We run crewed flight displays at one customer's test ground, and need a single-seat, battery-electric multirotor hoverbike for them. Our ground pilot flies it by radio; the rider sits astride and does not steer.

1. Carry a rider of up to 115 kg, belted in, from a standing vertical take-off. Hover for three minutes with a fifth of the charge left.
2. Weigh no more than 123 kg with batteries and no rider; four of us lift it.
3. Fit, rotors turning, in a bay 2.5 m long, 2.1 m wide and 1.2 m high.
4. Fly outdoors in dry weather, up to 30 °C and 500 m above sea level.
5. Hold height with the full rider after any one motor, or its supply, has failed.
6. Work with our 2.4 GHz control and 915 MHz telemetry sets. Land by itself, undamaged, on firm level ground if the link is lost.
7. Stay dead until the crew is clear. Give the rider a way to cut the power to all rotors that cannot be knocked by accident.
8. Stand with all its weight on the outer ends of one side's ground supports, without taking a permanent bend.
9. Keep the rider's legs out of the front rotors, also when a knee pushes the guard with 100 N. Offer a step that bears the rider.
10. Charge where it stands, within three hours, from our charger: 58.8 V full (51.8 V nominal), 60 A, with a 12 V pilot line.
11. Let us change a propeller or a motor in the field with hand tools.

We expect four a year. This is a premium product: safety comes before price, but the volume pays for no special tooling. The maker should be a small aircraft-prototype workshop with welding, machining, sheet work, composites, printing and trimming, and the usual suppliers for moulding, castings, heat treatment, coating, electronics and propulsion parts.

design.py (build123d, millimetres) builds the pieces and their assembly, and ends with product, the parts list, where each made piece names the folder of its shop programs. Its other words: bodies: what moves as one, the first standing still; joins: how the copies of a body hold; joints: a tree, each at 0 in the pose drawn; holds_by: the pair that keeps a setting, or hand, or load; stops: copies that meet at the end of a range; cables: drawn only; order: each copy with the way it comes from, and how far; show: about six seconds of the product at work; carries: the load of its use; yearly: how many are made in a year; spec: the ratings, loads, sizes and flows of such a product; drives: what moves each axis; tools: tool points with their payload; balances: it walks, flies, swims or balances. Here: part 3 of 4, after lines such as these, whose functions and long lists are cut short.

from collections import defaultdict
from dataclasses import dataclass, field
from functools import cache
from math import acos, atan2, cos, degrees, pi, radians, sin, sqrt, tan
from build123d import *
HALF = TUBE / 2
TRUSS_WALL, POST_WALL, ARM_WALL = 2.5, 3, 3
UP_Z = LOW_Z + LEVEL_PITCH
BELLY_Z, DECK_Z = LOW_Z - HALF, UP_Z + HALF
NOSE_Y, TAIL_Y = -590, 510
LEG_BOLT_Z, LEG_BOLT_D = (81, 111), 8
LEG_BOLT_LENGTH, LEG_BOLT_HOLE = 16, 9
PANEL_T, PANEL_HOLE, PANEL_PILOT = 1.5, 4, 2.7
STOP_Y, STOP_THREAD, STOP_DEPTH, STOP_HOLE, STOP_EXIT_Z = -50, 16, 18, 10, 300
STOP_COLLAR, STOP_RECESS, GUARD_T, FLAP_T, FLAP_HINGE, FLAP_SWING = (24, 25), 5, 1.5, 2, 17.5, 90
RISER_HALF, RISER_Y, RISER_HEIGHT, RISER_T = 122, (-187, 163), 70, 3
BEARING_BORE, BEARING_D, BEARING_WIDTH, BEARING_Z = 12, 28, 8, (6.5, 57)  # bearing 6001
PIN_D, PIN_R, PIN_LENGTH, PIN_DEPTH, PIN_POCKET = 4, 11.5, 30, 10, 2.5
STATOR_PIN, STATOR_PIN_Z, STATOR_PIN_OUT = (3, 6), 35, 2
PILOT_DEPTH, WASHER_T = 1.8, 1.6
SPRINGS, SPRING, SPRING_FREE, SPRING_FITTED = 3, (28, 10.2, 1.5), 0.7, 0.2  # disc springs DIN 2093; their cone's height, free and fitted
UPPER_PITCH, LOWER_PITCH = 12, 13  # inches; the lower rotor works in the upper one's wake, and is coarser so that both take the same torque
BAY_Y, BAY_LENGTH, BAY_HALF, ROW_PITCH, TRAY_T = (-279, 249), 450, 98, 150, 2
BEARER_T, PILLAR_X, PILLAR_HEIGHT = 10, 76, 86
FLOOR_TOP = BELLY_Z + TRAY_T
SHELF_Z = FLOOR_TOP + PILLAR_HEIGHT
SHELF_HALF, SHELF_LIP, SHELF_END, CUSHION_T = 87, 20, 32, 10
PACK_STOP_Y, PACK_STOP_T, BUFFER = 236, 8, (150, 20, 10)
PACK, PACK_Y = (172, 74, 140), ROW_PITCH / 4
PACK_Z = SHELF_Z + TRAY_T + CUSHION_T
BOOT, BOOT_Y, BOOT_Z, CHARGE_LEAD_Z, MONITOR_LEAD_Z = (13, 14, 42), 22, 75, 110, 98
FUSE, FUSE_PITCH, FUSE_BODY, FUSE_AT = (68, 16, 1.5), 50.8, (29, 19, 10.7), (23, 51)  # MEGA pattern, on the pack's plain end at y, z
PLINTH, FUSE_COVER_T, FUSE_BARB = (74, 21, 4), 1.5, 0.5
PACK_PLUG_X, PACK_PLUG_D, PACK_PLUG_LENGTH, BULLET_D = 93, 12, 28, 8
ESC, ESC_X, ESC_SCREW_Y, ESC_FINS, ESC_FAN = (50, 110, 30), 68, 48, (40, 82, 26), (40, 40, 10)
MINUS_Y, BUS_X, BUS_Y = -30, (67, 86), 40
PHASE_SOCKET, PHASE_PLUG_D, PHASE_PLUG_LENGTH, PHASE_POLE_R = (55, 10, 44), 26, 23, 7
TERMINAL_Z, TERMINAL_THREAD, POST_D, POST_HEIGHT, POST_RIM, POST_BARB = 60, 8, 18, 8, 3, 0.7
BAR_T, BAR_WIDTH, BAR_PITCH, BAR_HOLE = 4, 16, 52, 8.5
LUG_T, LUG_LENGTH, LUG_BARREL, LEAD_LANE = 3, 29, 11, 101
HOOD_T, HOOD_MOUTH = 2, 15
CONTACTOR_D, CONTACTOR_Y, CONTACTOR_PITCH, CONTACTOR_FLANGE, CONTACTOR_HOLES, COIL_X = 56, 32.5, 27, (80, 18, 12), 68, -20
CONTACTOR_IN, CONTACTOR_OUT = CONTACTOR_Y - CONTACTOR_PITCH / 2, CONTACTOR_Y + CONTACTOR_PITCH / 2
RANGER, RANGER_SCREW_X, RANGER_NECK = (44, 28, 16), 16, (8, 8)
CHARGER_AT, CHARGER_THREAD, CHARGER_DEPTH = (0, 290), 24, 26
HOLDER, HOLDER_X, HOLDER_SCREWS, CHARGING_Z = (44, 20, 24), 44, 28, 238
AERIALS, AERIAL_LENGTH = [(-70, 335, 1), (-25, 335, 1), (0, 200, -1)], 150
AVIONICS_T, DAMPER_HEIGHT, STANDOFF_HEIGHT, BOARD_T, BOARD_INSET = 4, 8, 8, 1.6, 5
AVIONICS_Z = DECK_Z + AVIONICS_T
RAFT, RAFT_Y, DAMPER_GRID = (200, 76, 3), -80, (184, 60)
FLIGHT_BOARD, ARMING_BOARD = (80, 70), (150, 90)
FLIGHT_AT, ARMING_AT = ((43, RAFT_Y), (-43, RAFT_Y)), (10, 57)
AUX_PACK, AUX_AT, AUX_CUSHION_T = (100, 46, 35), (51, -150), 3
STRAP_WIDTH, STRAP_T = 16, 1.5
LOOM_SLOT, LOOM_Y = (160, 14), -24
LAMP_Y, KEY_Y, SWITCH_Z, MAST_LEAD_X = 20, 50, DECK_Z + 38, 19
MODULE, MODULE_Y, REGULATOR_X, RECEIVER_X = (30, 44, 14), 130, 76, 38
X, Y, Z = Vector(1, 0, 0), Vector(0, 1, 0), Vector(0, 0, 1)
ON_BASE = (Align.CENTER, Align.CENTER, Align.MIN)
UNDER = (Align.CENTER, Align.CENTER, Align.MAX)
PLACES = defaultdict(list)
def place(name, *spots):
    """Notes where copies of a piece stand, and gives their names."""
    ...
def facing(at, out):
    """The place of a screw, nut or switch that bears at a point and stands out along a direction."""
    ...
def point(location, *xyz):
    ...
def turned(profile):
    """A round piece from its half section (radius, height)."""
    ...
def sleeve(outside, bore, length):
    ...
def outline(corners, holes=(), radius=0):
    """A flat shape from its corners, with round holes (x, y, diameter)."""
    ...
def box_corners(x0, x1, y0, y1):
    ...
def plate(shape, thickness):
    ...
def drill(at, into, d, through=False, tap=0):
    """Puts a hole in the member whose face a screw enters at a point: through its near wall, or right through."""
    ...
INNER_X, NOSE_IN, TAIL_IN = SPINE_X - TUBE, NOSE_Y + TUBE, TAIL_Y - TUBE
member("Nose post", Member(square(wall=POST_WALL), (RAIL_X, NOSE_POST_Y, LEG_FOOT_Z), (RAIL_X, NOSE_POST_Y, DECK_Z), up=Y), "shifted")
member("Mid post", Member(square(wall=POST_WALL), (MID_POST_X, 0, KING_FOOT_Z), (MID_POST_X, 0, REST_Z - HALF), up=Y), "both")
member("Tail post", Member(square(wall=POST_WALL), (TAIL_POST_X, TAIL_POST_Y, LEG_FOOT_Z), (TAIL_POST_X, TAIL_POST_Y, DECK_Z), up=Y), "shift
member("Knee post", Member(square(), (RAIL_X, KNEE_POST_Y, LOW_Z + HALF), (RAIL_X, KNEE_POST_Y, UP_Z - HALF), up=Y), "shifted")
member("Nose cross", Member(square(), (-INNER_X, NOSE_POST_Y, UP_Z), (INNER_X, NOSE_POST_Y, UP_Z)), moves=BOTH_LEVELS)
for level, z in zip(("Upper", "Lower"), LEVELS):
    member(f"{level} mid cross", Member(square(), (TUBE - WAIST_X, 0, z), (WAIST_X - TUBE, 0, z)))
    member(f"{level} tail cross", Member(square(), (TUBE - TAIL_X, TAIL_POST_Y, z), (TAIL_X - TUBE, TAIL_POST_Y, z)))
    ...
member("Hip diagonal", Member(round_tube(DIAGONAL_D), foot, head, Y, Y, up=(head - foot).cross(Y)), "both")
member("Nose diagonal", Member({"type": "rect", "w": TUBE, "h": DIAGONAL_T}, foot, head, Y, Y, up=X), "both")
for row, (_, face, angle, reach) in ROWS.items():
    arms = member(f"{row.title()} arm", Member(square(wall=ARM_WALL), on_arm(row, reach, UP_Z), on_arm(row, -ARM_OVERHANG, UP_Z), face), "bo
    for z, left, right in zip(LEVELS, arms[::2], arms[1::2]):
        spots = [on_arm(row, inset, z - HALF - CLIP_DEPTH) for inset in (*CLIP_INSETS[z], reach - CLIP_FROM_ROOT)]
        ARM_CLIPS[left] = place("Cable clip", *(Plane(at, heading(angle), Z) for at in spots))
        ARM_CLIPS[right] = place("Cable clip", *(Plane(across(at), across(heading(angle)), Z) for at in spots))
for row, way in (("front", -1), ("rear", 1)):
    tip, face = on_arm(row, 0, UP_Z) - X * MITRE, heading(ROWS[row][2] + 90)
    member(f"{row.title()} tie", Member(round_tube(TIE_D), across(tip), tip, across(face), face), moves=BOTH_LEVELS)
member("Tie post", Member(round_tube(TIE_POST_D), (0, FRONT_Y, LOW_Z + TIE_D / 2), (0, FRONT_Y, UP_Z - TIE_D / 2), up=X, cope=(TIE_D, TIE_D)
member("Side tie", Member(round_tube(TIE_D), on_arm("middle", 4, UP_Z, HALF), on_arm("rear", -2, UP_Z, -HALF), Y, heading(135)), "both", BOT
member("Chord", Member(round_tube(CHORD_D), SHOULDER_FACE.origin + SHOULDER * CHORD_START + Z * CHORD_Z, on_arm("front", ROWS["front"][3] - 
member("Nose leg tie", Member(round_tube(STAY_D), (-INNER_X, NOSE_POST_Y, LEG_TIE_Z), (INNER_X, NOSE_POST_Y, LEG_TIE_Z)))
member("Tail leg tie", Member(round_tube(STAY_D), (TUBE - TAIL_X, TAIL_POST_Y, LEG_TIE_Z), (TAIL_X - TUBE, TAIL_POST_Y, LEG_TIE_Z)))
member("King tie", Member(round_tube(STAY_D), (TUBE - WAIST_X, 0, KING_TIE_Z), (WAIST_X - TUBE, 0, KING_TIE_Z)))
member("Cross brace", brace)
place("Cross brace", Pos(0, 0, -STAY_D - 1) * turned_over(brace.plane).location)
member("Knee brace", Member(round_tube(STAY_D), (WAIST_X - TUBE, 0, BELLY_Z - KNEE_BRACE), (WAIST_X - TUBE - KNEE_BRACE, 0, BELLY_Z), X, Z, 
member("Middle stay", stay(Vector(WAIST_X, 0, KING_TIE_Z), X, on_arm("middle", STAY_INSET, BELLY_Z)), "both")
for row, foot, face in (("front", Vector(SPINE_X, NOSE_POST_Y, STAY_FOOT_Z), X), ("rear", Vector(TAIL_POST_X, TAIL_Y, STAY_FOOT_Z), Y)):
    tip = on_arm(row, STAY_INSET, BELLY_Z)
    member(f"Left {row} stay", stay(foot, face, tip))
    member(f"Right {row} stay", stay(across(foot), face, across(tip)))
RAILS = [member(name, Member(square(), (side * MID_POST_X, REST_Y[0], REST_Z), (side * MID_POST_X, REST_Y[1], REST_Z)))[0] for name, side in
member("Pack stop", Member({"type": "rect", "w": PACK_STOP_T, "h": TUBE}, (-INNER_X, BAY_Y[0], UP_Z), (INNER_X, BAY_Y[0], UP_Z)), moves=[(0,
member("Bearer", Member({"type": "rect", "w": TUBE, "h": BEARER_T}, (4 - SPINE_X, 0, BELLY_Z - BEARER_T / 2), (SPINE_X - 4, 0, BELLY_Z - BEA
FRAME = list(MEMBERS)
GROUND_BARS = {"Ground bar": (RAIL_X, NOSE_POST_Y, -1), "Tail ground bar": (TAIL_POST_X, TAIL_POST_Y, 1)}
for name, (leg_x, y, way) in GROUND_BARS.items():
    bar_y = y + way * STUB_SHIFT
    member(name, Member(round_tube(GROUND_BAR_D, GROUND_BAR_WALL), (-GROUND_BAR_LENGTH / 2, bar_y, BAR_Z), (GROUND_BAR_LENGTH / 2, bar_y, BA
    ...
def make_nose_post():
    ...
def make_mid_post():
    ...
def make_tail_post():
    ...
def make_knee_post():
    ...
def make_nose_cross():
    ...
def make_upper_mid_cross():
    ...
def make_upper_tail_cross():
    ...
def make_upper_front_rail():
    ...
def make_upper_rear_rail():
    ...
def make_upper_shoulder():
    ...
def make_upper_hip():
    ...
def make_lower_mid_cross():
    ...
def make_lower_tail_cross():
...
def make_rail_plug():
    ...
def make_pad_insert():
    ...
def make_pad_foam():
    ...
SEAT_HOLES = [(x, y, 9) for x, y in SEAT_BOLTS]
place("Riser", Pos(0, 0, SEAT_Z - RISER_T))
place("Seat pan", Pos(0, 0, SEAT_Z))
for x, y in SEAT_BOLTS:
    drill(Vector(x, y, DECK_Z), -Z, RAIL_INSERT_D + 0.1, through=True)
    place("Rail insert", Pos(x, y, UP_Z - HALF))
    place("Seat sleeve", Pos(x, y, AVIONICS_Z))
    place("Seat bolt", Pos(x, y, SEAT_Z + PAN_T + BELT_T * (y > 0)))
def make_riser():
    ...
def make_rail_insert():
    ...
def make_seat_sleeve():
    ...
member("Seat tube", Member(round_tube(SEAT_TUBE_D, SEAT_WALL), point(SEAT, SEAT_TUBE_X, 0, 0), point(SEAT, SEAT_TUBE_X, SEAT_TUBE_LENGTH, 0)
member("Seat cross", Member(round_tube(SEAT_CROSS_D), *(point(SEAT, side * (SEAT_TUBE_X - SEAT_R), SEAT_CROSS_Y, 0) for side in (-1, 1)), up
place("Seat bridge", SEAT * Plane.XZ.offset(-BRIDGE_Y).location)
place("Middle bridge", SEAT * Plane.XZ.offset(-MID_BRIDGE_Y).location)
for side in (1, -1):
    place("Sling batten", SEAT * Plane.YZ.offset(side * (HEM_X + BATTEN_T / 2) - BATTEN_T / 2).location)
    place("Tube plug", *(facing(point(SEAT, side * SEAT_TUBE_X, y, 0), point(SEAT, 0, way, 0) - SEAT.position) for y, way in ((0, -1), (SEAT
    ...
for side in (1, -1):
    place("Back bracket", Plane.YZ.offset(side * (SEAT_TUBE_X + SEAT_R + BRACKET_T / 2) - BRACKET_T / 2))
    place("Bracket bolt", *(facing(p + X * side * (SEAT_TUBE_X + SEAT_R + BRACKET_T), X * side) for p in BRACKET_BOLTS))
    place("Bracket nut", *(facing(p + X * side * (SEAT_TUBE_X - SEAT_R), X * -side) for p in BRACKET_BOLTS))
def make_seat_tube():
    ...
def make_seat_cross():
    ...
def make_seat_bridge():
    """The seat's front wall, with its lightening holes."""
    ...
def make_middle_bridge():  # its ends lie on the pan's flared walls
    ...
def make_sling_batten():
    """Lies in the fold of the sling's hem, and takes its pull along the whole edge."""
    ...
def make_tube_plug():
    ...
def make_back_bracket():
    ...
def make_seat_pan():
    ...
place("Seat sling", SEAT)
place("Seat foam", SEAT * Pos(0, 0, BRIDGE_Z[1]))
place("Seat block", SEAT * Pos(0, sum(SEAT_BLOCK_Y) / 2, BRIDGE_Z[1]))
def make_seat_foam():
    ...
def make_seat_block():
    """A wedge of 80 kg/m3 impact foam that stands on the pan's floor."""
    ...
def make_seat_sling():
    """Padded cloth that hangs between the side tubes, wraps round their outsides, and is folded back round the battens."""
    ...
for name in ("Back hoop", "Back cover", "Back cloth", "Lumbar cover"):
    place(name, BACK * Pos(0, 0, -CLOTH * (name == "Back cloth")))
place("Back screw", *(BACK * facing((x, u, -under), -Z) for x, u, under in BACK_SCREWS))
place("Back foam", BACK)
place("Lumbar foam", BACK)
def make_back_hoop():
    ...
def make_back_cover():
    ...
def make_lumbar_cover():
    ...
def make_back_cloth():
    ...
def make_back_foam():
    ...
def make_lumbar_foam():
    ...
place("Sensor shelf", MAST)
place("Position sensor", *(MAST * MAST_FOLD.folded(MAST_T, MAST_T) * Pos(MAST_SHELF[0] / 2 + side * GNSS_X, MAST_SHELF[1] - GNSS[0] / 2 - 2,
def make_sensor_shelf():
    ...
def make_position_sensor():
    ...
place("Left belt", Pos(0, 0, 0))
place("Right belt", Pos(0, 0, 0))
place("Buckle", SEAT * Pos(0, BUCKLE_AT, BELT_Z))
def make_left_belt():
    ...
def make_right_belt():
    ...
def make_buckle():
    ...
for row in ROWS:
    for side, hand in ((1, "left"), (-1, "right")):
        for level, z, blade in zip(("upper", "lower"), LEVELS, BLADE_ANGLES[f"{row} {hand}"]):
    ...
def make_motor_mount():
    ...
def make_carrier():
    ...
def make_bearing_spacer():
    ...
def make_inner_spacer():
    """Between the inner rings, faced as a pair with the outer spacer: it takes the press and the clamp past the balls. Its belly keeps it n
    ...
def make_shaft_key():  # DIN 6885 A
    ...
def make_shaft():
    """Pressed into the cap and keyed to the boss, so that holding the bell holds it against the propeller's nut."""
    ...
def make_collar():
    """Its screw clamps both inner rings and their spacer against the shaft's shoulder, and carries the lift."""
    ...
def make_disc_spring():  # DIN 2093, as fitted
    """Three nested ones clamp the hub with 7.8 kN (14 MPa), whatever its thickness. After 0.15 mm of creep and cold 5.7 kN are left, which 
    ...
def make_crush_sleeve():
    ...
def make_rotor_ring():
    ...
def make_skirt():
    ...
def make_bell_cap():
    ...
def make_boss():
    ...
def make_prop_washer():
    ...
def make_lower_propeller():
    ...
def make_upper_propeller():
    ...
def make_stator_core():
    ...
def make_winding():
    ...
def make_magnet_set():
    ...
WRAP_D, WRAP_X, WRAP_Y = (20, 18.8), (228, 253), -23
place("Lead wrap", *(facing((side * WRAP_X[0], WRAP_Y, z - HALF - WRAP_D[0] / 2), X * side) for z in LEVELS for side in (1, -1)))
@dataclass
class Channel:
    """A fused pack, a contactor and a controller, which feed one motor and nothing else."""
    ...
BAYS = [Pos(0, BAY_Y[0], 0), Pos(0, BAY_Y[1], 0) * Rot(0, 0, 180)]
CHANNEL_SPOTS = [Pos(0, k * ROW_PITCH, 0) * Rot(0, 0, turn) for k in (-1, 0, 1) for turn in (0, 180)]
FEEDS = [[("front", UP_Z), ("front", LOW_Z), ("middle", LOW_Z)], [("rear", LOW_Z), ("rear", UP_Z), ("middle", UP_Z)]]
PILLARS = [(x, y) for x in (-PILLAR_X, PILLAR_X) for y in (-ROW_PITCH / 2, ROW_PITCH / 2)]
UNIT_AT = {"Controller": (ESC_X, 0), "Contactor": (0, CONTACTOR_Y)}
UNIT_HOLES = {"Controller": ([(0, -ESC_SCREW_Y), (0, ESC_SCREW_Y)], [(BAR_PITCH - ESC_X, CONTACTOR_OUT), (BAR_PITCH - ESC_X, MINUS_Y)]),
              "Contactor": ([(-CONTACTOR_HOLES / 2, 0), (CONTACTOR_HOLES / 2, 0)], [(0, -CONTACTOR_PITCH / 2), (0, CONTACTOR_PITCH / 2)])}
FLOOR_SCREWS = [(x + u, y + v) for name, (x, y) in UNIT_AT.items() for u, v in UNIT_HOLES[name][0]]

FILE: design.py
# The plus and the minus lug, each turned toward the pack's socket that feeds it, and the link bar's two ends
LEAD_Y = (BOOT_Y - PACK_Y, -BOOT_Y - PACK_Y)
LUGS = [Plane((x, y, TERMINAL_Z), (LEAD_LANE - x, to - y), Z).location for (x, y), to in zip(((0, CONTACTOR_IN), (BAR_PITCH, MINUS_Y)), LEAD_Y)]
BAR_ENDS = [Pos(0, CONTACTOR_OUT, TERMINAL_Z), Pos(BAR_PITCH, CONTACTOR_OUT, TERMINAL_Z) * Rot(0, 0, 180)]
FUSE_SEAT = Plane((-PACK[0] / 2, *FUSE_AT), Z, -X).location
CHANNELS = []
for bay, feeds in zip(BAYS, FEEDS):
    place("Floor", bay * Pos(0, 0, BELLY_Z))
    place("Shelf", bay * Pos(0, 0, SHELF_Z))
    place("Shelf cushion", bay * Pos(0, 0, SHELF_Z + TRAY_T))
    place("Range sensor", bay * Pos(0, 0, BELLY_Z))
    place("Sensor screw", *(bay * Pos(way * RANGER_SCREW_X, 0, FLOOR_TOP) for way in (1, -1)))
    for x, y in PILLARS:
        drill(point(bay, x, y, BELLY_Z), -Z, 4.2, through=True, tap=5)
        place("Pillar", bay * Pos(x, y, FLOOR_TOP))
        place("Pillar screw", bay * Pos(x, y, SHELF_Z + TRAY_T))
    for k, spot in enumerate(CHANNEL_SPOTS):
        at, pack = bay * spot * Pos(0, 0, FLOOR_TOP), bay * spot * Pos(0, -PACK_Y, PACK_Z)
        parts = {**{name: [at * Pos(x, y)] for name, (x, y) in UNIT_AT.items()}, "Floor screw": [at * facing((x, y, -TRAY_T), -Z) for x, y in FLOOR_SCREWS],
                 "Link bar": [at * BAR_ENDS[0]], "Cable lug": [at * lug for lug in LUGS], "Terminal boot": [at * end for end in LUGS + BAR_ENDS],
                 "Terminal screw": [at * end * Pos(0, 0, t) for ends, t in ((LUGS, LUG_T), (BAR_ENDS, BAR_T)) for end in ends],
                 "Fuse": [pack * FUSE_SEAT * Pos(0, 0, PLINTH[2])], "Fuse cover": [pack * FUSE_SEAT],
                 "Fuse screw": [pack * FUSE_SEAT * Pos(way * FUSE_PITCH / 2, 0, PLINTH[2] + FUSE[2]) for way in (1, -1)],
                 "Motor plug": [at * Pos(*PHASE_SOCKET)], "Battery pack": [pack], "Pack strap": [pack],
                 "Pack plug": [pack * Pos(PACK_PLUG_X, y, BOOT_Z) for y in (-BOOT_Y, BOOT_Y)]}
        CHANNELS.append(Channel(*feeds[k // 2], round(point(at, *X).X), at, {name: place(name, *spots) for name, spots in parts.items()}))
# Each row of packs is stopped fore and aft: below by the shelf's end walls, above by buffers on the cross members
BUFFER_FACES = [(BAY_Y[0] - PACK_STOP_Y, 1), (BAY_Y[0] + PACK_STOP_Y, -1), (HALF, 1), (TAIL_IN, -1)]
place("Pack buffer", *(Plane((0, y, UP_Z - HALF + BUFFER[1] / 2), X, Y * way) for y, way in BUFFER_FACES))
place("Charger socket", facing((CHARGER_AT[0], TAIL_Y + PANEL_T, CHARGER_AT[1]), Y))
place("Charger socket nut", facing((CHARGER_AT[0], TAIL_Y, CHARGER_AT[1]), -Y))
place("Chain fuse", *(Plane((side * HOLDER_X, TAIL_Y, CHARGER_AT[1]), X, -Y) for side in (1, -1)))
place("Charging module", *(Plane((side * HOLDER_X, TAIL_Y, CHARGING_Z), X, -Y) for side in (1, -1)))
place("Holder screw", *(facing((x, TAIL_Y + PANEL_T, CHARGER_AT[1]), Y) for x in HOLDER_HOLES))
for x, z, way in AERIALS:
    place("Aerial", Plane((x, TAIL_Y + PANEL_T, z), Z * way, Y))
    place("Aerial nut", facing((x, TAIL_Y, z), -Y))


def floor_blank():
    """A channel along a bay, with a window for each controller's heat sink."""
    x, y, wall = BAY_HALF - 2 * TRAY_T, BAY_LENGTH / 2, outline(box_corners(0, BAY_LENGTH, 0, 14))
    holes = [(*tuple(point(spot, u, v, 0))[:2], 4.5) for spot in CHANNEL_SPOTS for u, v in FLOOR_SCREWS] + [(u, v, 5.5) for u, v in PILLARS]
    holes += [(0, 0, RANGER_NECK[0] + 0.5), *((way * RANGER_SCREW_X, 0, 3.4) for way in (1, -1))]
    with BuildSketch() as base:
        add(outline(box_corners(-x, x, -y, y), holes))
        with GridLocations(2 * ESC_X, ROW_PITCH, 2, 3):
            RectangleRounded(ESC_FINS[0] + 2, ESC_FINS[1] + 2, 1.5, mode=Mode.SUBTRACT)
    return Blank(TRAY_T, TRAY_T, base.sketch, [Flange((x, y), (x, -y), 90, wall), Flange((-x, -y), (-x, y), 90, wall)])


def make_floor():
    return folded(floor_blank(), brushed=(UNDERSIDE, TOP))


SHELF_FLAT = (SHELF_HALF - TRAY_T, BAY_LENGTH / 2 - 1)


def shelf_blank():
    """A tray with a lip along each side and a wall at each end."""
    x, y = SHELF_FLAT
    lip, wall = tongue(0, 2 * y - 2, SHELF_LIP - 2 * TRAY_T, 3), tongue(0, 2 * x - 2, SHELF_END - 2 * TRAY_T, 3)
    flanges = [Flange((x, y - 1), (x, 1 - y), 90, lip), Flange((-x, 1 - y), (-x, y - 1), 90, lip), Flange((1 - x, y), (x - 1, y), 90, wall), Flange((x - 1, -y), (1 - x, -y), 90, wall)]
    return Blank(TRAY_T, TRAY_T, outline(box_corners(-x, x, -y, y), [(u, v, 5.5) for u, v in PILLARS]), flanges)


def make_shelf():
    return folded(shelf_blank())


def make_shelf_cushion():
    x, y = SHELF_FLAT
    side = [(x, -y), *(c for py in (-ROW_PITCH / 2, ROW_PITCH / 2) for c in ((x, py - 8), (PILLAR_X - 8, py - 8), (PILLAR_X - 8, py + 8), (x, py + 8))), (x, y)]
    return plate(outline(side + [(-u, -v) for u, v in side], radius=2), CUSHION_T)


def make_pillar():
    return sleeve(10, 6, PILLAR_HEIGHT)


def make_pack_buffer():
    x, y = BUFFER[0] / 2, BUFFER[1] / 2
    return plate(outline(box_corners(-x, x, -y, y), radius=3), BUFFER[2])


def make_link_bar():
    """Insulated by a coat of epoxy powder, except at its two tinned eyes."""
    with BuildPart() as bar:
        with BuildSketch():
            with Locations((BAR_PITCH / 2, 0)):
                SlotCenterToCenter(BAR_PITCH, BAR_WIDTH)
            with Locations((0, 0), (BAR_PITCH, 0)):
                Circle(BAR_HOLE / 2, mode=Mode.SUBTRACT)
        extrude(amount=BAR_T)
    return bar.part


TAPPED_DEPTH, TERMINAL_DEPTH, PHASE_PIN_LENGTH, PACK_PIN_LENGTH = 10, 13, 10, 14
CASE_TOP = TERMINAL_Z - POST_HEIGHT


def power_unit(name, case):
    """A bought unit's case with its M8 terminals on top, each in an insulating post with a rim for its boot, and its M4 fixing holes below."""
    fixings, terminals = UNIT_HOLES[name]
    with BuildPart() as unit:
        add(case)
        with Locations(*((x, y, TERMINAL_Z) for x, y in terminals)):
            Cylinder(POST_D / 2, POST_RIM, align=UNDER)
            Cylinder(POST_D / 2 - POST_BARB, POST_HEIGHT, align=UNDER)
            Cylinder(TERMINAL_THREAD / 2, TERMINAL_DEPTH, align=UNDER, mode=Mode.SUBTRACT)
        with Locations(*fixings):
            Cylinder(2, TAPPED_DEPTH, align=ON_BASE, mode=Mode.SUBTRACT)
    return unit.part


def make_controller():
    x, y, z = PHASE_SOCKET
    with BuildPart() as case:
        Box(*ESC, align=ON_BASE)
        fillet(case.edges().filter_by(Axis.Z), 4)
        with Locations(*UNIT_HOLES["Controller"][1]):
            Box(POST_D, POST_D, CASE_TOP, align=ON_BASE)  # the input capacitors
        with GridLocations((ESC_FINS[0] - 1) / 12, 0, 13, 1):
            Box(1, ESC_FINS[1], ESC_FINS[2], align=UNDER)
        with Locations((0, 0, -ESC_FINS[2])):
            Box(*ESC_FAN, align=UNDER)  # the fan draws from under the belly and blows through the fins
            Cylinder(ESC_FAN[0] / 2 - 1, ESC_FAN[2], align=UNDER, mode=Mode.SUBTRACT)
            Cylinder(9, ESC_FAN[2], align=UNDER)
        with Locations(*((u - ESC_X, BUS_Y, ESC[2]) for u in BUS_X)):
            Box(7, 16, 4, align=ON_BASE)  # a latching in and out for each bus
        with Locations((x - ESC_X, y, z)):
            Box(x - ESC_X + ESC[0] / 2, PHASE_PLUG_D + 2, 2 * (z - ESC[2]), align=(Align.MAX, Align.CENTER, Align.CENTER))
        with Locations(Plane((x - ESC_X, y, z), Z, X)):
            with PolarLocations(PHASE_POLE_R, 3):
                Hole(BULLET_D / 2, depth=PHASE_PIN_LENGTH)  # the motor's socket
    return power_unit("Controller", case.part)


def make_motor_plug():
    """Three bullets, which pass the inlet and the clips one by one and then click into this shell."""
    with BuildPart() as plug:
        with Locations(Plane((0, 0, 0), Z, X)):
            Cylinder(PHASE_PLUG_D / 2, PHASE_PLUG_LENGTH, align=ON_BASE)
            with Locations((PHASE_PLUG_D / 2, 0)):
                Box(3, 6, PHASE_PLUG_LENGTH / 2, align=ON_BASE)  # key and latch
            with PolarLocations(PHASE_POLE_R, 3):
                Cylinder(BULLET_D / 2, PHASE_PIN_LENGTH, align=UNDER)
    return plug.part


def make_contactor():
    with BuildPart() as case:
        Cylinder(CONTACTOR_D / 2, CASE_TOP, align=ON_BASE)
        fillet(case.edges().sort_by(Axis.Z)[-1], 3)
        with BuildSketch():
            SlotOverall(*CONTACTOR_FLANGE[:2])
        extrude(amount=CONTACTOR_FLANGE[2])
    return power_unit("Contactor", case.part)


def make_fuse():  # MEGA pattern: M8 at 50.8
    with BuildPart() as fuse:
        extrude(outline(box_corners(-FUSE[0] / 2, FUSE[0] / 2, -FUSE[1] / 2, FUSE[1] / 2), [(way * FUSE_PITCH / 2, 0, 8.7) for way in (1, -1)], 3), FUSE[2], dir=Z)
        with Locations((0, 0, 0.3 - PLINTH[2])):
            Box(*FUSE_BODY, align=ON_BASE)
    return fuse.part


def make_fuse_cover():
    """Its long walls snap under the plinth's rim."""
    (length, width, high), t = PLINTH, FUSE_COVER_T
    with BuildPart() as cover:
        Box(length + 2 * t, width + 2 * t, BOOT[0], align=ON_BASE)
        chamfer(cover.edges().group_by(Axis.Z)[-1], 1)
        Box(length, width, BOOT[0] - t, align=ON_BASE, mode=Mode.SUBTRACT)
        with BuildSketch(Plane.YZ):
            Polygon((width / 2, 0), (width / 2, high / 2), (width / 2 - FUSE_BARB, high / 2), align=None)
            mirror(about=Plane.YZ)
        extrude(amount=length / 2 - 6, both=True)
    return cover.part


def make_cable_lug():
    with BuildPart() as lug:
        with BuildSketch():
            with Locations((3, 0)):
                SlotCenterToCenter(6, BAR_WIDTH)
            Circle(BAR_HOLE / 2, mode=Mode.SUBTRACT)
        extrude(amount=LUG_T)
        with Locations(facing((LUG_LENGTH, 0, LUG_BARREL / 2), -X)):
            Cylinder(LUG_BARREL / 2, LUG_LENGTH - POST_D / 2 - 1, align=ON_BASE)
    return lug.part


def hood(width, length):
    """A terminal boot's outline: round over the post, and straight along the lug or bar."""
    with BuildSketch() as shape:
        Circle(width / 2)
        Rectangle(length, width, align=(Align.MIN, Align.CENTER))
    return shape.sketch


def make_terminal_boot():
    """Covers a screw with its lug, or with half a link bar, down to the case; it snaps under the post's rim."""
    length = BAR_PITCH / 2 - 0.2
    with BuildPart() as boot:
        extrude(Pos(0, 0, -POST_HEIGHT) * hood(POST_D + 2 * HOOD_T, length), POST_HEIGHT + LUG_BARREL + HOOD_T, dir=Z)
        extrude(Pos(0, 0, -POST_RIM) * hood(POST_D, length), POST_RIM + LUG_BARREL, dir=Z, mode=Mode.SUBTRACT)
        extrude(hood(HOOD_MOUTH, length), POST_HEIGHT, dir=-Z, mode=Mode.SUBTRACT)
        Cylinder(POST_D / 2 - POST_BARB, POST_HEIGHT, align=UNDER, mode=Mode.SUBTRACT)
    return boot.part


def make_range_sensor():
    """It looks down between the controllers' fins; its lead rises through the floor in a moulded neck."""
    with BuildPart() as sensor:
        Box(*RANGER, align=UNDER)
        fillet(sensor.edges().filter_by(Axis.Z), 4)
        Cylinder(RANGER_NECK[0] / 2, RANGER_NECK[1], align=ON_BASE)
        with GridLocations(2 * RANGER_SCREW_X, 0, 2, 1):
            Cylinder(1.5, 6, align=UNDER, mode=Mode.SUBTRACT)  # M3
        with Locations((0, 0, -RANGER[2])):
            with GridLocations(13, 0, 3, 1):
                Cylinder(5, 1, align=ON_BASE, mode=Mode.SUBTRACT)  # laser, its receiver, and the camera
    return sensor.part


def make_chain_fuse():
    with BuildPart() as holder:
        Box(*HOLDER, align=ON_BASE)
        fillet(holder.edges().filter_by(Axis.X).group_by(Axis.Z)[-1], 2)
        with GridLocations(HOLDER_SCREWS, 0, 2, 1):
            Cylinder(2, TAPPED_DEPTH, align=ON_BASE, mode=Mode.SUBTRACT)  # M4
    return holder.part


def make_battery_pack():
    """Each boot on one end has a shrouded power socket below, and in its side a socket for the charge chain and another for the monitor's bus.
    The fuse on the other end lies between the cells and the plus socket, so that nothing outside the case is unfused; its screws end in blind inserts in the case's end block."""
    with BuildPart() as pack:
        Box(*PACK, align=ON_BASE)
        fillet(pack.edges().filter_by(Axis.Y), 4)
        with Locations(*((PACK[0] / 2, y, BOOT_Z) for y in (-BOOT_Y, BOOT_Y))):
            Box(*BOOT, align=(Align.MIN, Align.CENTER, Align.MIN))
        with Locations(*(facing((PACK_PLUG_X, y, BOOT_Z), -Z) for y in (-BOOT_Y, BOOT_Y))):
            Hole(BULLET_D / 2, depth=PACK_PIN_LENGTH)
        with Locations((0, BOOT_Y, PACK[2])):
            Box(120, STRAP_WIDTH, STRAP_T, align=ON_BASE)  # pull loop
        length, width, high = PLINTH
        with Locations(FUSE_SEAT):
            Box(length, width - 2 * FUSE_BARB, high, align=ON_BASE)
        with Locations(FUSE_SEAT * Pos(0, 0, high)):
            Box(length, width, high / 2, align=UNDER)
            Box(FUSE_BODY[0] + 2, width, high, align=UNDER, mode=Mode.SUBTRACT)
            with GridLocations(FUSE_PITCH, 0, 2, 1):
                Cylinder(TERMINAL_THREAD / 2, TERMINAL_DEPTH, align=UNDER, mode=Mode.SUBTRACT)
    return pack.part


def make_pack_plug():
    r, pin = PACK_PLUG_D / 2, BULLET_D / 2
    return turned([(0, -PACK_PLUG_LENGTH), (r - 1, -PACK_PLUG_LENGTH), (r, 4 - PACK_PLUG_LENGTH), (r, 0), (pin, 0), (pin, PACK_PIN_LENGTH - 1), (pin - 1, PACK_PIN_LENGTH), (0, PACK_PIN_LENGTH)])


def strap_round(inside, plane):
    with BuildPart() as strap:
        with BuildSketch(plane):
            add(inside)
            offset(amount=STRAP_T)
            add(inside, mode=Mode.SUBTRACT)
        extrude(amount=STRAP_WIDTH / 2, both=True)
    return strap.part


def make_pack_strap():
    under, x = SHELF_Z - PACK_Z, SHELF_HALF + TRAY_T
    return strap_round(outline([(-x, under), (x, under), (x, under + SHELF_LIP + 4), (PACK[0] / 2, PACK[2]), (-PACK[0] / 2, PACK[2]), (-x, under + SHELF_LIP + 4)], radius=4), Plane.XZ)


def make_charger_socket():
    r = CHARGER_THREAD / 2
    return turned([(0, -CHARGER_DEPTH), (r - 2, -CHARGER_DEPTH), (r - 2, -10), (r, -10), (r, 0), (r + 4, 0), (r + 4, 3), (r + 2, 3), (r + 2, 16), (r, 18), (0, 18)])  # with its cap on


def make_aerial():
    """A whip on an elbow with a bulkhead thread."""
    with BuildPart() as aerial:
        add(turned([(0, -8), (3, -8), (3, 0), (5, 0), (5, 24), (0, 24)]))
        with Locations(facing((0, 0, 18), X)):
            Cone(4.5, 3, AERIAL_LENGTH, align=ON_BASE)
    return aerial.part


# ---------------------------------------------------------------- avionics

def board_holes(size):
    """Four corner holes, and two more in the middle of a long board."""
    return [(i * (size[0] / 2 - BOARD_INSET), j * (size[1] / 2 - BOARD_INSET)) for i in ((-1, 0, 1) if size[0] > 100 else (-1, 1)) for j in (-1, 1)]


RAFT_Z = AVIONICS_Z + DAMPER_HEIGHT
FLIGHT_Z, ARMING_Z = RAFT_Z + RAFT[2] + STANDOFF_HEIGHT, AVIONICS_Z + STANDOFF_HEIGHT
DAMPERS = [(i * DAMPER_GRID[0] / 2, RAFT_Y + j * DAMPER_GRID[1] / 2) for i in (-1, 1) for j in (-1, 1)]
FLIGHT_POSTS = [(x + u, y + v) for x, y in FLIGHT_AT for u, v in board_holes(FLIGHT_BOARD)]
ARMING_POSTS = [(ARMING_AT[0] + u, ARMING_AT[1] + v) for u, v in board_holes(ARMING_BOARD)]
AUX_Z = AVIONICS_Z + AUX_CUSHION_T
place("Avionics plate", Pos(0, 0, DECK_Z))
place("Damper", *(Pos(x, y, AVIONICS_Z) for x, y in DAMPERS))
place("Raft", Pos(0, 0, RAFT_Z))
place("Raft screw", *(Pos(x, y, RAFT_Z + RAFT[2]) for x, y in DAMPERS))
place("Flight board", *(Pos(*at, FLIGHT_Z) for at in FLIGHT_AT))
place("Arming board", Pos(*ARMING_AT, ARMING_Z))
for posts, z in ((FLIGHT_POSTS, FLIGHT_Z), (ARMING_POSTS, ARMING_Z)):
    place("Standoff", *(Pos(x, y, z - STANDOFF_HEIGHT) for x, y in posts))
    place("Board screw", *(Pos(x, y, z + BOARD_T) for x, y in posts))
place("Auxiliary cushion", Pos(0, AUX_AT[1], AVIONICS_Z))
for side in (1, -1):
    for name in ("Auxiliary pack", "Auxiliary strap"):
        place(name, Pos(side * AUX_AT[0], AUX_AT[1], AUX_Z))
    place("Regulator", Pos(side * REGULATOR_X, MODULE_Y, AVIONICS_Z))
    place("Receiver", Pos(side * RECEIVER_X, MODULE_Y, AVIONICS_Z))
place("Telemetry radio", Pos(0, MODULE_Y, AVIONICS_Z))
for name, y in (("Key switch", KEY_Y), ("Armed lamp", LAMP_Y)):
    place(name, facing((-RISER_HALF, y, SWITCH_Z), -X))
    place(f"{name} nut", facing((RISER_T - RISER_HALF, y, SWITCH_Z), X))
place("Loom grommet", Pos(0, LOOM_Y, AVIONICS_Z))
place("Riser grommet", facing((MAST_LEAD_X, RISER_Y[1], SWITCH_Z), Y))


def make_avionics_plate():
    x = RISER_HALF - RISER_T - 0.5
    with BuildPart() as deck:
        with BuildSketch():
            add(outline(box_corners(-x, x, RISER_Y[0] + 4, RISER_Y[1] - 4), SEAT_HOLES + [(u, v, 3) for u, v in DAMPERS + ARMING_POSTS], 3))  # M3
            with Locations((0, LOOM_Y)):
                SlotOverall(*LOOM_SLOT, mode=Mode.SUBTRACT)
            with Locations((0, AUX_AT[1])):
                with GridLocations(2 * AUX_AT[0], AUX_PACK[1] + AVIONICS_T, 2, 2):
                    SlotOverall(STRAP_WIDTH + 6, AVIONICS_T, mode=Mode.SUBTRACT)
        extrude(amount=AVIONICS_T)
    return deck.part


def make_raft():
    """Steel, so that with both flight boards 0.44 kg ride on the four dampers: they resonate at 21 and 36 Hz, far under the rotors' 120 to 145."""
    x, y = RAFT[0] / 2, RAFT[1] / 2
    return plate(outline(box_corners(-x, x, RAFT_Y - y, RAFT_Y + y), [(u, v, 3.4) for u, v in DAMPERS] + [(u, v, 3) for u, v in FLIGHT_POSTS], 3), RAFT[2])  # M3


def bare_board(size):
    return plate(outline(box_corners(-size[0] / 2, size[0] / 2, -size[1] / 2, size[1] / 2), [(x, y, 3.2) for x, y in board_holes(size)]), BOARD_T)


def make_flight_board():
    return bare_board(FLIGHT_BOARD)


def make_arming_board():
    return bare_board(ARMING_BOARD)


def make_damper():
    return turned([(0, -4), (1.5, -4), (1.5, 0), (4, 0), (4, DAMPER_HEIGHT), (1.5, DAMPER_HEIGHT), (1.5, 2.5), (0, 2.5)])


def make_standoff():
    with BuildPart() as standoff:
        with BuildSketch():
            RegularPolygon(2.75, 6, major_radius=False)
        extrude(amount=STANDOFF_HEIGHT)
        Cylinder(1.5, 5, align=UNDER)
        with Locations((0, 0, STANDOFF_HEIGHT)):
            Hole(1.5, depth=5.5)
    return standoff.part


def make_auxiliary_cushion():
    x, y = AUX_AT[0] + AUX_PACK[0] / 2, AUX_PACK[1] / 2
    return plate(outline(box_corners(-x, x, -y, y), radius=3), AUX_CUSHION_T)


def make_auxiliary_pack():
    with BuildPart() as pack:
        Box(*AUX_PACK, align=ON_BASE)
        fillet(pack.edges().filter_by(Axis.X), 3)
    return pack.part


def make_auxiliary_strap():
    y = AUX_PACK[1] / 2
    with BuildSketch() as inside:
        add(outline(box_corners(-y, y, DECK_Z - AUX_Z, AUX_PACK[2])))
        fillet(inside.vertices().group_by(Axis.Y)[-1], 3)
    return strap_round(inside.sketch, Plane.YZ)


def make_module():
    with BuildPart() as case:
        Box(*MODULE, align=ON_BASE)
        fillet(case.edges().filter_by(Axis.Z), 3)
    return case.part


SWITCH_DEPTH = 40


def make_armed_lamp():
    return turned([(0, -SWITCH_DEPTH), (5, -SWITCH_DEPTH), (5, -12), (6, -12), (6, 0), (7, 0), (7, 1.5), (4, 4), (0, 5)])


def make_loom_grommet():
    length, width = LOOM_SLOT
    with BuildPart() as grommet:
        for grow, height in ((4, 1.5), (0, -AVIONICS_T)):
            with BuildSketch():
                SlotOverall(length + grow, width + grow)
                SlotOverall(length - 3, width - 3, mode=Mode.SUBTRACT)
            extrude(amount=height)
    return grommet.part


def make_post_grommet():
    r = STOP_HOLE / 2
    return turned([(r - 1.5, -POST_WALL - 1), (r + 1, -POST_WALL - 1), (r + 1, -POST_WALL), (r, -POST_WALL), (r, 0), (r + 2, 0), (r + 2, 1.5), (r - 1.5, 1.5)])


def make_stop_button():
    """A mushroom head, sunk inside a guard collar."""
    r, rim, top, crown = STOP_THREAD / 2, STOP_COLLAR[0] / 2, STOP_COLLAR[1], STOP_COLLAR[1] - STOP_RECESS
    return turned([(0, -STOP_DEPTH), (r - 1, -STOP_DEPTH), (r - 1, -6), (r, -6), (r, 0), (rim, 0), (rim, top), (rim - 1, top), (rim - 1, 4), (6, 4), (6, crown - 9), (10, crown - 7), (10, crown - 3),
                   (7, crown - 1), (0, crown)])


def make_stop_guard():
    """Clamped under the button; its post carries the cover's hinge, and stops the cover when it is open."""
    width, post, neck, (x, _, z) = STOP_COLLAR[0], 7, 16, FLAP_PIVOT
    with BuildPart() as guard:
        extrude(outline(box_corners(-width / 2, x, -width / 2, width / 2), [(0, 0, STOP_THREAD + 0.2)]), GUARD_T, dir=Z)
        with Locations((x, 0, 0)):
            Box(post, width, z + 5.5, align=ON_BASE)
        with Locations((x, 0, z)):
            Box(post, neck, 6.4, mode=Mode.SUBTRACT)
        with Locations((x + FLAP_T / 2, 0, z)):
            Box(post, neck, post, align=(Align.MAX, Align.CENTER, Align.MIN), mode=Mode.SUBTRACT)
        with Locations(facing(FLAP_PIVOT, Y)):
            Cylinder(1, width)
    return guard.part


def make_stop_cover():
    """Its spring shuts it on the button's collar; a finger hooks it open by its lip."""
    half, neck, x = STOP_COLLAR[0] / 2, 7.9, FLAP_HINGE
    side = [(-half - 6, half), (x - 7, half), (x - 7, neck), (x, neck)]
    with BuildPart() as cover:
        extrude(Pos(0, 0, FLAP_Z) * outline(side + [(u, -v) for u, v in reversed(side)]), FLAP_T, dir=Z)
        fillet(cover.edges().filter_by(Axis.Z).group_by(Axis.X)[0], 5)
        with Locations(facing(FLAP_PIVOT, Y)):
            Cylinder(2.8, 2 * neck)
            Cylinder(1.05, 2 * neck, mode=Mode.SUBTRACT)
    return cover.part


def make_key_switch():
    with BuildPart() as switch:
        add(turned([(0, -SWITCH_DEPTH), (8.5, -SWITCH_DEPTH), (8.5, -14), (9.5, -14), (9.5, 0), (12, 0), (11, 4), (0, 4)]))
        with Locations((0, 0, 4)):
            Box(8, 2, 6, align=UNDER, mode=Mode.SUBTRACT)
    return switch.part


# ---------------------------------------------------------------- standard parts

def socket_screw(d, length, head, key, top):
    """head: its half section, from the shank outward and up to the axis."""
    with BuildPart() as screw:
        add(turned([(0, -length), (0.4 * d, -length), (d / 2, 0.1 * d - length), *head, (0, top)]))
        with BuildSketch(Plane.XY.offset(top)):
            RegularPolygon(key / 2, 6, major_radius=False)
        extrude(amount=-0.4 * d, mode=Mode.SUBTRACT)
    return screw.part


def cap_screw(d, length):  # ISO 4762
    across_head, key = {5: (8.5, 4), 6: (10, 5), 8: (13, 6)}[d]
    return socket_screw(d, length, [(d / 2, 0), (across_head / 2, 0), (across_head / 2, 0.9 * d), (0.45 * across_head, d)], key, d)


def button_screw(d, length):  # ISO 7380
    across_head, key = {3: (5.7, 2), 4: (7.6, 2.5), 5: (9.5, 3), 6: (10.5, 4), 8: (14, 5)}[d]
    r, high = across_head / 2, 0.55 * d
    return socket_screw(d, length, [(d / 2, 0), (r, 0), (r, 0.15 * high), (0.9 * r, 0.4 * high), (0.7 * r, 0.75 * high), (0.45 * r, high)], key, high)


def countersunk_screw(d, length):  # ISO 10642
    return socket_screw(d, length, [(d / 2, -0.62 * d), (1.12 * d, 0)], {3: 2, 4: 2.5, 5: 3, 6: 4}[d], 0)

def tapping_screw(d, length):
    r, high = 0.95 * d, 0.83 * d
    with BuildPart() as screw:
        add(turned([(0, -length), (0.1 * d, -length), (d / 2, 0.8 * d - length), (d / 2, 0), (r, 0), (r, 0.58 * high), (0.68 * r, high), (0, high)]))
        with Locations((0, 0, high)):
            with PolarLocations(0, 2, angular_range=180):
                Box(r, 0.2 * d, high, mode=Mode.SUBTRACT)
    return screw.part


def hex_nut(d, flats, height, crown=0):
    with BuildPart() as nut:
        with BuildSketch():
            RegularPolygon(flats / 2, 6, major_radius=False)
        extrude(amount=height)
        if crown:
            with Locations((0, 0, height)):
                Cone(0.47 * flats, 0.4 * flats, crown, align=ON_BASE)
        Hole(d / 2)
    return nut.part


def lock_nut(d):  # ISO 7040
    return hex_nut(d, *{5: (8, 4.7), 6: (10, 5.2), 8: (13, 6.8), 10: (16, 8.4)}[d], 0.3 * d)


def dowel(d, length):  # ISO 2338
    r, lead = d / 2, d / 10
    return turned([(0, 0), (r - lead, 0), (r, lead), (r, length - lead), (r - lead, length), (0, length)])


def copies(name, piece):
    return [Compound.cast(piece.wrapped.Moved(spot.wrapped)) for spot in PLACES[name]]


if __name__ == "__main__":
    assembly = Compound(children=[
        *copies("Nose post", make_nose_post()),  # Nose post
        *copies("Mid post", make_mid_post()),  # Mid post
        *copies("Tail post", make_tail_post()),  # Tail post
        *copies("Knee post", make_knee_post()),  # Knee post
        *copies("Nose cross", make_nose_cross()),  # Nose cross
        *copies("Upper mid cross", make_upper_mid_cross()),  # Upper mid cross
        *copies("Upper tail cross", make_upper_tail_cross()),  # Upper tail cross
        *copies("Upper front rail", make_upper_front_rail()),  # Upper front rail
        *copies("Upper rear rail", make_upper_rear_rail()),  # Upper rear rail
        *copies("Upper shoulder", make_upper_shoulder()),  # Upper shoulder
        *copies("Upper hip", make_upper_hip()),  # Upper hip
        *copies("Lower mid cross", make_lower_mid_cross()),  # Lower mid cross
        *copies("Lower tail cross", make_lower_tail_cross()),  # Lower tail cross
        *copies("Lower front rail", make_lower_front_rail()),  # Lower front rail
        *copies("Lower rear rail", make_lower_rear_rail()),  # Lower rear rail
        *copies("Lower shoulder", make_lower_shoulder()),  # Lower shoulder
        *copies("Lower hip", make_lower_hip()),  # Lower hip
        *copies("Hip diagonal", make_hip_diagonal()),  # Hip diagonal
        *copies("Nose diagonal", make_nose_diagonal()),  # Nose diagonal
        *copies("Front arm", make_front_arm()),  # Front arm
        *copies("Cable clip", make_cable_clip()),  # Cable clip
        *copies("Middle arm", make_middle_arm()),  # Middle arm
        *copies("Rear arm", make_rear_arm()),  # Rear arm
        *copies("Front tie", make_front_tie()),  # Front tie
        *copies("Rear tie", make_rear_tie()),  # Rear tie
        *copies("Tie post", make_tie_post()),  # Tie post
        *copies("Side tie", make_side_tie()),  # Side tie
        *copies("Chord", make_chord()),  # Chord
        *copies("Nose leg tie", make_nose_leg_tie()),  # Nose leg tie
        *copies("Tail leg tie", make_tail_leg_tie()),  # Tail leg tie
        *copies("King tie", make_king_tie()),  # King tie
        *copies("Cross brace", make_cross_brace()),  # Cross brace
        *copies("Knee brace", make_knee_brace()),  # Knee brace
        *copies("Middle stay", make_middle_stay()),  # Middle stay
        *copies("Left front stay", make_left_front_stay()),  # Left front stay
        *copies("Right front stay", make_right_front_stay()),  # Right front stay
        *copies("Left rear stay", make_left_rear_stay()),  # Left rear stay
        *copies("Right rear stay", make_right_rear_stay()),  # Right rear stay
        *copies("Armrest rail", make_armrest_rail()),  # Armrest rail
        *copies("Left armrest rail", make_left_armrest_rail()),  # Left armrest rail
        *copies("Pack stop", make_pack_stop()),  # Pack stop
        *copies("Bearer", make_bearer()),  # Bearer
        *copies("Ground bar", make_ground_bar()),  # Ground bar
        *copies("Tail ground bar", make_tail_ground_bar()),  # Tail ground bar
        *copies("Fork bolt", countersunk_screw(6, 45)),  # Fork bolt
        *copies("Fork nut", lock_nut(6)),  # Fork nut
        *copies("Leg bolt", button_screw(LEG_BOLT_D, LEG_BOLT_LENGTH)),  # Leg bolt
        *copies("Leg stub", make_leg_stub()),  # Leg stub
        *copies("Nose deck", make_nose_deck()),  # Nose deck
        *copies("Panel screw", tapping_screw(3.5, 9.5)),  # Panel screw
        *copies("Step screw", tapping_screw(3.5, 13)),  # Step screw
        *copies("Tail deck", make_tail_deck()),  # Tail deck
        *copies("Shoulder cover", make_shoulder_cover()),  # Shoulder cover
        *copies("Hip cover", make_hip_cover()),  # Hip cover
        *copies("Nose side", make_nose_side()),  # Nose side
        *copies("Shoulder side", make_shoulder_side()),  # Shoulder side
        *copies("Hip side", make_hip_side()),  # Hip side
        *copies("Nose panel", make_nose_panel()),  # Nose panel
        *copies("Tail panel", make_tail_panel()),  # Tail panel
        *copies("Console", make_console()),  # Console
        *copies("Foot plate", make_foot_plate()),  # Foot plate
        *copies("Shield", make_shield()),  # Shield
        *copies("Shield rib", make_shield_rib()),  # Shield rib
        *copies("Shield gusset", make_shield_gusset()),  # Shield gusset
        *copies("Shield bolt", button_screw(5, 20)),  # Shield bolt
        *copies("Shield washer", sleeve(10, 5.3, 1)),  # Shield washer
        *copies("Shield nut", lock_nut(5)),  # Shield nut
        *copies("Pad board", make_pad_board()),  # Pad board
        *copies("Pad foam", make_pad_foam()),  # Pad foam
        *copies("Pad cover", make_pad_cover()),  # Pad cover
        *copies("Rail plug", make_rail_plug()),  # Rail plug
        *copies("Pad insert", make_pad_insert()),  # Pad insert
        *copies("Pad screw", button_screw(5, 10)),  # Pad screw
        *copies("Riser", make_riser()),  # Riser
        *copies("Seat pan", make_seat_pan()),  # Seat pan
        *copies("Rail insert", make_rail_insert()),  # Rail insert
        *copies("Seat sleeve", make_seat_sleeve()),  # Seat sleeve
        *copies("Seat bolt", cap_screw(8, 90)),  # Seat bolt
        *copies("Seat tube", make_seat_tube()),  # Seat tube
        *copies("Seat cross", make_seat_cross()),  # Seat cross
        *copies("Seat bridge", make_seat_bridge()),  # Seat bridge
        *copies("Middle bridge", make_middle_bridge()),  # Middle bridge
        *copies("Sling batten", make_sling_batten()),  # Sling batten
        *copies("Tube plug", make_tube_plug()),  # Tube plug
        *copies("Sling screw", tapping_screw(4.8, 22)),  # Sling screw
        *copies("Back bracket", make_back_bracket()),  # Back bracket
        *copies("Bracket bolt", button_screw(6, 35)),  # Bracket bolt
        *copies("Bracket nut", lock_nut(6)),  # Bracket nut
        *copies("Seat sling", make_seat_sling()),  # Seat sling
        *copies("Seat foam", make_seat_foam()),  # Seat foam
        *copies("Seat block", make_seat_block()),  # Seat block
        *copies("Back hoop", make_back_hoop()),  # Back hoop
        *copies("Back cover", make_back_cover()),  # Back cover
        *copies("Back cloth", make_back_cloth()),  # Back cloth
        *copies("Lumbar cover", make_lumbar_cover()),  # Lumbar cover
        *copies("Back screw", tapping_screw(4.2, 13)),  # Back screw
        *copies("Back foam", make_back_foam()),  # Back foam
        *copies("Lumbar foam", make_lumbar_foam()),  # Lumbar foam
        *copies("Sensor shelf", make_sensor_shelf()),  # Sensor shelf
        *copies("Position sensor", make_position_sensor()),  # Position sensor
        *copies("Left belt", make_left_belt()),  # Left belt
        *copies("Right belt", make_right_belt()),  # Right belt
        *copies("Buckle", make_buckle()),  # Buckle
        *copies("Motor mount", make_motor_mount()),  # Motor mount
        *copies("Carrier", make_carrier()),  # Carrier
        *copies("Stator core", make_stator_core()),  # Stator core
        *copies("Winding", make_winding()),  # Winding
        *copies("Bearing spacer", make_bearing_spacer()),  # Bearing spacer
        *copies("Bearing outer", sleeve(BEARING_D, 17.7, BEARING_WIDTH)),  # Bearing outer
        *copies("Carrier screw", countersunk_screw(5, 16)),  # Carrier screw
        *copies("Stator pin", dowel(*STATOR_PIN)),  # Stator pin
        *copies("Crush sleeve", make_crush_sleeve()),  # Crush sleeve
        *copies("Mount washer", sleeve(12, 6.4, WASHER_T)),  # Mount washer
        *copies("Mount bolt", cap_screw(6, 35)),  # Mount bolt
        *copies("Shaft", make_shaft()),  # Shaft
        *copies("Shaft key", make_shaft_key()),  # Shaft key
        *copies("Bell cap", make_bell_cap()),  # Bell cap
        *copies("Rotor ring", make_rotor_ring()),  # Rotor ring
        *copies("Magnet set", make_magnet_set()),  # Magnet set
        *copies("Skirt", make_skirt()),  # Skirt
        *copies("Boss", make_boss()),  # Boss
        *copies("Bearing inner", sleeve(17.1, BEARING_BORE, BEARING_WIDTH)),  # Bearing inner
        *copies("Inner spacer", make_inner_spacer()),  # Inner spacer
        *copies("Collar", make_collar()),  # Collar
        *copies("Collar screw", countersunk_screw(6, 20)),  # Collar screw
        *copies("Bell screw", countersunk_screw(3, 6)),  # Bell screw
        *copies("Boss screw", countersunk_screw(4, 12)),  # Boss screw
        *copies("Drive pin", dowel(PIN_D, PIN_LENGTH)),  # Drive pin
        *copies("Upper propeller", make_upper_propeller()),  # Upper propeller
        *copies("Prop washer", make_prop_washer()),  # Prop washer
        *copies("Disc spring", make_disc_spring()),  # Disc spring
        *copies("Prop nut", lock_nut(10)),  # Prop nut
        *copies("Lower propeller", make_lower_propeller()),  # Lower propeller
        *copies("Lead wrap", sleeve(*WRAP_D, WRAP_X[1] - WRAP_X[0])),  # Lead wrap
        *copies("Floor", make_floor()),  # Floor
        *copies("Shelf", make_shelf()),  # Shelf
        *copies("Shelf cushion", make_shelf_cushion()),  # Shelf cushion
        *copies("Pillar", make_pillar()),  # Pillar
        *copies("Pillar screw", cap_screw(5, 100)),  # Pillar screw
        *copies("Controller", make_controller()),  # Controller
        *copies("Contactor", make_contactor()),  # Contactor
        *copies("Fuse", make_fuse()),  # Fuse
        *copies("Fuse screw", button_screw(TERMINAL_THREAD, 12)),  # Fuse screw
        *copies("Fuse cover", make_fuse_cover()),  # Fuse cover
        *copies("Floor screw", button_screw(4, 10)),  # Floor screw
        *copies("Link bar", make_link_bar()),  # Link bar
        *copies("Cable lug", make_cable_lug()),  # Cable lug
        *copies("Motor plug", make_motor_plug()),  # Motor plug
        *copies("Terminal screw", button_screw(TERMINAL_THREAD, 12)),  # Terminal screw
        *copies("Terminal boot", make_terminal_boot()),  # Terminal boot
        *copies("Range sensor", make_range_sensor()),  # Range sensor
        *copies("Sensor screw", button_screw(3, 6)),  # Sensor screw
        *copies("Battery pack", make_battery_pack()),  # Battery pack
        *copies("Pack strap", make_pack_strap()),  # Pack strap
        *copies("Pack plug", make_pack_plug()),  # Pack plug
        *copies("Pack buffer", make_pack_buffer()),  # Pack buffer
        *copies("Charger socket", make_charger_socket()),  # Charger socket
        *copies("Charger socket nut", hex_nut(CHARGER_THREAD, 30, 4)),  # Charger socket nut
        *copies("Chain fuse", make_chain_fuse()),  # Chain fuse
        *copies("Holder screw", button_screw(4, 10)),  # Holder screw
        *copies("Aerial", make_aerial()),  # Aerial
        *copies("Aerial nut", hex_nut(6, 8, 2)),  # Aerial nut
        *copies("Avionics plate", make_avionics_plate()),  # Avionics plate
        *copies("Flight board", make_flight_board()),  # Flight board
        *copies("Arming board", make_arming_board()),  # Arming board
        *copies("Damper", make_damper()),  # Damper
        *copies("Raft", make_raft()),  # Raft
        *copies("Raft screw", button_screw(3, 8)),  # Raft screw
        *copies("Standoff", make_standoff()),  # Standoff
        *copies("Board screw", button_screw(3, 6)),  # Board screw
        *copies("Auxiliary cushion", make_auxiliary_cushion()),  # Auxiliary cushion
        *copies("Auxiliary pack", make_auxiliary_pack()),  # Auxiliary pack
        *copies("Auxiliary strap", make_auxiliary_strap()),  # Auxiliary strap
        *copies("Regulator", make_module()),  # Regulator
        *copies("Receiver", make_module()),  # Receiver
        *copies("Telemetry radio", make_module()),  # Telemetry radio
        *copies("Stop button", make_stop_button()),  # Stop button
        *copies("Stop guard", make_stop_guard()),  # Stop guard
        *copies("Stop cover", make_stop_cover()),  # Stop cover
        *copies("Key switch", make_key_switch()),  # Key switch
        *copies("Armed lamp", make_armed_lamp()),  # Armed lamp
        *copies("Armed lamp nut", hex_nut(12, 14, 3)),  # Armed lamp nut
        *copies("Charging module", make_module()),  # Charging module
        *copies("Loom grommet", make_loom_grommet()),  # Loom grommet
        *copies("Post grommet", make_post_grommet()),  # Post grommet
        *copies("Riser grommet", make_post_grommet()),  # Riser grommet
        *copies("Key switch nut", hex_nut(19, 23, 4)),  # Key switch nut
    ])


# ---------------------------------------------------------------- pieces

TUBE_ALLOY, SHEET_ALLOY = "aluminium 6061-T6", "aluminium 5052-H32"
WHITE, RED, BLACK, CLOTH_BLACK, ANODISED = "#f2f2f0 paint", "#5a1420 paint", "#131316 paint", "#2b282d fabric", "#141417 anodised"


def made(material, finish, *names, **more):
    return {name: {"folder": name.lower().replace(" ", "_"), "material": material, "finish": finish, **more} for name in names}


def unit(title, finish, material, grams, **more):
    return {"bought": title, "finish": finish, "material": material, "grams": grams, **more}


def thread(d, pitch, start, end, male=False):
    return {"male": male, "d": d, "pitch": pitch, "from": list(start), "to": list(end)}


def terminal_thread(face):
    return thread(TERMINAL_THREAD, 1.25, face.position, point(face, 0, 0, -TERMINAL_DEPTH))


def unit_threads(name):
    fixings, terminals = UNIT_HOLES[name]
    return [thread(4, 0.7, (x, y, 0), (x, y, TAPPED_DEPTH)) for x, y in fixings] + [terminal_thread(Pos(x, y, TERMINAL_Z)) for x, y in terminals]


STANDARD = {"Leg bolt": f"ISO7380 M{LEG_BOLT_D}x{LEG_BOLT_LENGTH}", "Panel screw": "TAPPING 3.5x9.5", "Step screw": "TAPPING 3.5x13", "Shield bolt": "ISO7380 M5x20", "Shield washer": "ISO7089 M5", "Shield nut": "ISO7040 M5",
            "Pad screw": "ISO7380 M5x10", "Seat bolt": "ISO4762 M8x90", "Sling screw": "TAPPING 4.8x22", "Back screw": "TAPPING 4.2x13", "Bracket bolt": "ISO7380 M6x35", "Bracket nut": "ISO7040 M6",
            "Bearing outer": "BEARING 6001", "Bearing inner": "BEARING 6001", "Carrier screw": "ISO10642 M5x16", "Mount bolt": "ISO4762 M6x35", "Bell screw": "ISO10642 M3x6",
            "Boss screw": "ISO10642 M4x12", "Prop nut": "ISO7040 M10", "Drive pin": "ISO2338 4x30", "Stator pin": "ISO2338 3x6", "Mount washer": "ISO7089 M6", "Collar screw": "ISO10642 M6x20", "Pillar screw": "ISO4762 M5x100", "Floor screw": "ISO7380 M4x10",
            "Terminal screw": "ISO7380 M8x12", "Fuse screw": "ISO7380 M8x12", "Board screw": "ISO7380 M3x6", "Raft screw": "ISO7380 M3x8", "Sensor screw": "ISO7380 M3x6", "Holder screw": "ISO7380 M4x10",
            "Fork bolt": "ISO10642 M6x45", "Fork nut": "ISO7040 M6"}
STATOR = "wound frameless outrunner motor stator 88 x 40, 24 slots, 220 rpm/V, 52 V 230 A, 300 A peak, with three 25 mm2 flying leads"
BELT = "adjustable lap belt, 48 mm webbing with anchor plates and lift-latch buckle"
STOP, KEY = "emergency stop button 16 mm, recessed in a guard with a sprung flip cover, two break contacts, 24 V 3 A", "two-pole key switch 19 mm, key free in both positions, 24 V 5 A"
PROPELLER = "moulded in long-fibre nylon, balanced, for 9,000 rpm and proof-spun, hub bored 12 and drilled for two pins"
GROMMET = "rubber grommet for a 10 mm hole in a 3 mm wall"
PIECES = {
    **made(TUBE_ALLOY, WHITE, *FRAME, "Leg stub", "Cable clip", "Rail insert", "Crush sleeve"),
    **made("alloy steel 42CrMo4", WHITE, *GROUND_BARS),
    **made(SHEET_ALLOY, RED, *PANELS),
    **made(SHEET_ALLOY, WHITE, "Nose panel", "Console", "Foot plate"),
    **made("PC", "clear", "Shield", "Shield rib", "Shield gusset"),
    **made(SHEET_ALLOY, "#4b4d50 paint", "Riser"),

    **made(SHEET_ALLOY, BLACK, "Seat pan", "Seat bridge", "Middle bridge", "Sling batten", "Sensor shelf"),
    **made(TUBE_ALLOY, BLACK, "Seat cross"),
    **made(SHEET_ALLOY, "aluminium", "Back bracket", "Floor", "Shelf", "Avionics plate"),
    **made(TUBE_ALLOY, "aluminium", "Seat tube", "Back hoop", "Seat sleeve", "Pillar", "Bearing spacer", "Inner spacer", "Prop washer"),
    **made("ABS", "black plastic", "Tube plug"),
    **made("fabric", CLOTH_BLACK, "Seat sling", "Back cover", "Back cloth", "Lumbar cover", "Pad cover"),
    **made("foam", "dark grey foam", "Back foam", "Lumbar foam", "Pad foam", "Shelf cushion", "Auxiliary cushion", "Seat block"),
    **made("foam", "black foam", "Seat foam"),
    **made("plywood", "plywood", "Pad board"),
    **made(TUBE_ALLOY, ANODISED, "Motor mount", "Skirt"),
    **made("aluminium 7075-T6", ANODISED, "Carrier", "Bell cap", "Boss"),
    **made("mild steel S235", "blackened steel", "Rotor ring"),
    **made("alloy steel 42CrMo4", "steel", "Shaft"),
    **made("alloy steel 42CrMo4", "blackened steel", "Collar"),
    **made("mild steel S235", "zinc steel", "Raft"),
    **made("rubber EPDM", "black rubber", "Pack buffer"),
    **made("copper", "#d9621c paint", "Link bar"),
    **made("FR4", "green plastic", "Flight board", "Arming board"),
    **{name: {"bought": title} for name, title in STANDARD.items()},
    **{name: {"bought": STANDARD[name], "finish": "zinc steel"} for name in ("Leg bolt", "Shield bolt", "Bracket bolt", "Bell screw", "Seat bolt")},
    "Fork bolt": {"bought": STANDARD["Fork bolt"], "finish": WHITE},
    "Sling screw": {"bought": STANDARD["Sling screw"], "finish": "blackened steel"},
    "Prop nut": {"bought": STANDARD["Prop nut"], "finish": "brass"},  # steel, plated yellow
    "Upper propeller": unit(f"two-blade propeller 24 x {UPPER_PITCH} inch, left-hand, {PROPELLER}", "#a4a7ab plastic", "PA6-GF30", 180),
    "Lower propeller": unit(f"two-blade propeller 24 x {LOWER_PITCH} inch, right-hand, {PROPELLER}", "#a4a7ab plastic", "PA6-GF30", 180),
    "Disc spring": unit(f"disc spring DIN 2093 {' x '.join(map(str, SPRING))}, free height {SPRING[2] + SPRING_FREE:g}, zinc flake coated", "zinc steel", "spring steel", 6.3),
    "Lead wrap": unit("self-amalgamating tape, 25 mm", "#55585a rubber", "rubber", 2),
    "Shaft key": unit("parallel key DIN 6885 A 4 x 4 x 20", "steel", "steel C45", 2.4),
    "Stator core": unit(STATOR, "steel", "electrical steel M270-35A", 835),
    "Winding": unit(STATOR, "copper", "copper", 380),
    "Magnet set": unit("frameless outrunner motor rotor: 20 neodymium arc magnets N42SH in a spacing cage, 95 x 40", "nickel", "steel", 217),
    "Controller": unit("brushless speed controller 80 V 250 A, 320 A peak, with heat sink, fan and two isolated CAN ports", "#1f4f9c paint", "aluminium", 520, threads=unit_threads("Controller")),
    "Contactor": unit("sealed DC contactor 250 A, 400 A for a minute, M8 terminals, with pre-charge resistor; coil 14.8 V with economiser, 0.5 A to pull in and 2 W to hold", "black plastic", "PA6-GF30", 400,
                      threads=unit_threads("Contactor")),
    "Fuse": unit("bolt-down fuse 250 A 70 V, MEGA pattern, breaks 2,500 A", "tinned copper", "copper", 13),
    "Fuse cover": unit("clip-on insulating cover for a MEGA fuse", "red plastic", "PP", 6),
    "Terminal boot": unit("push-on silicone terminal boot for an M8 post", "#d9621c rubber", "silicone", 5),
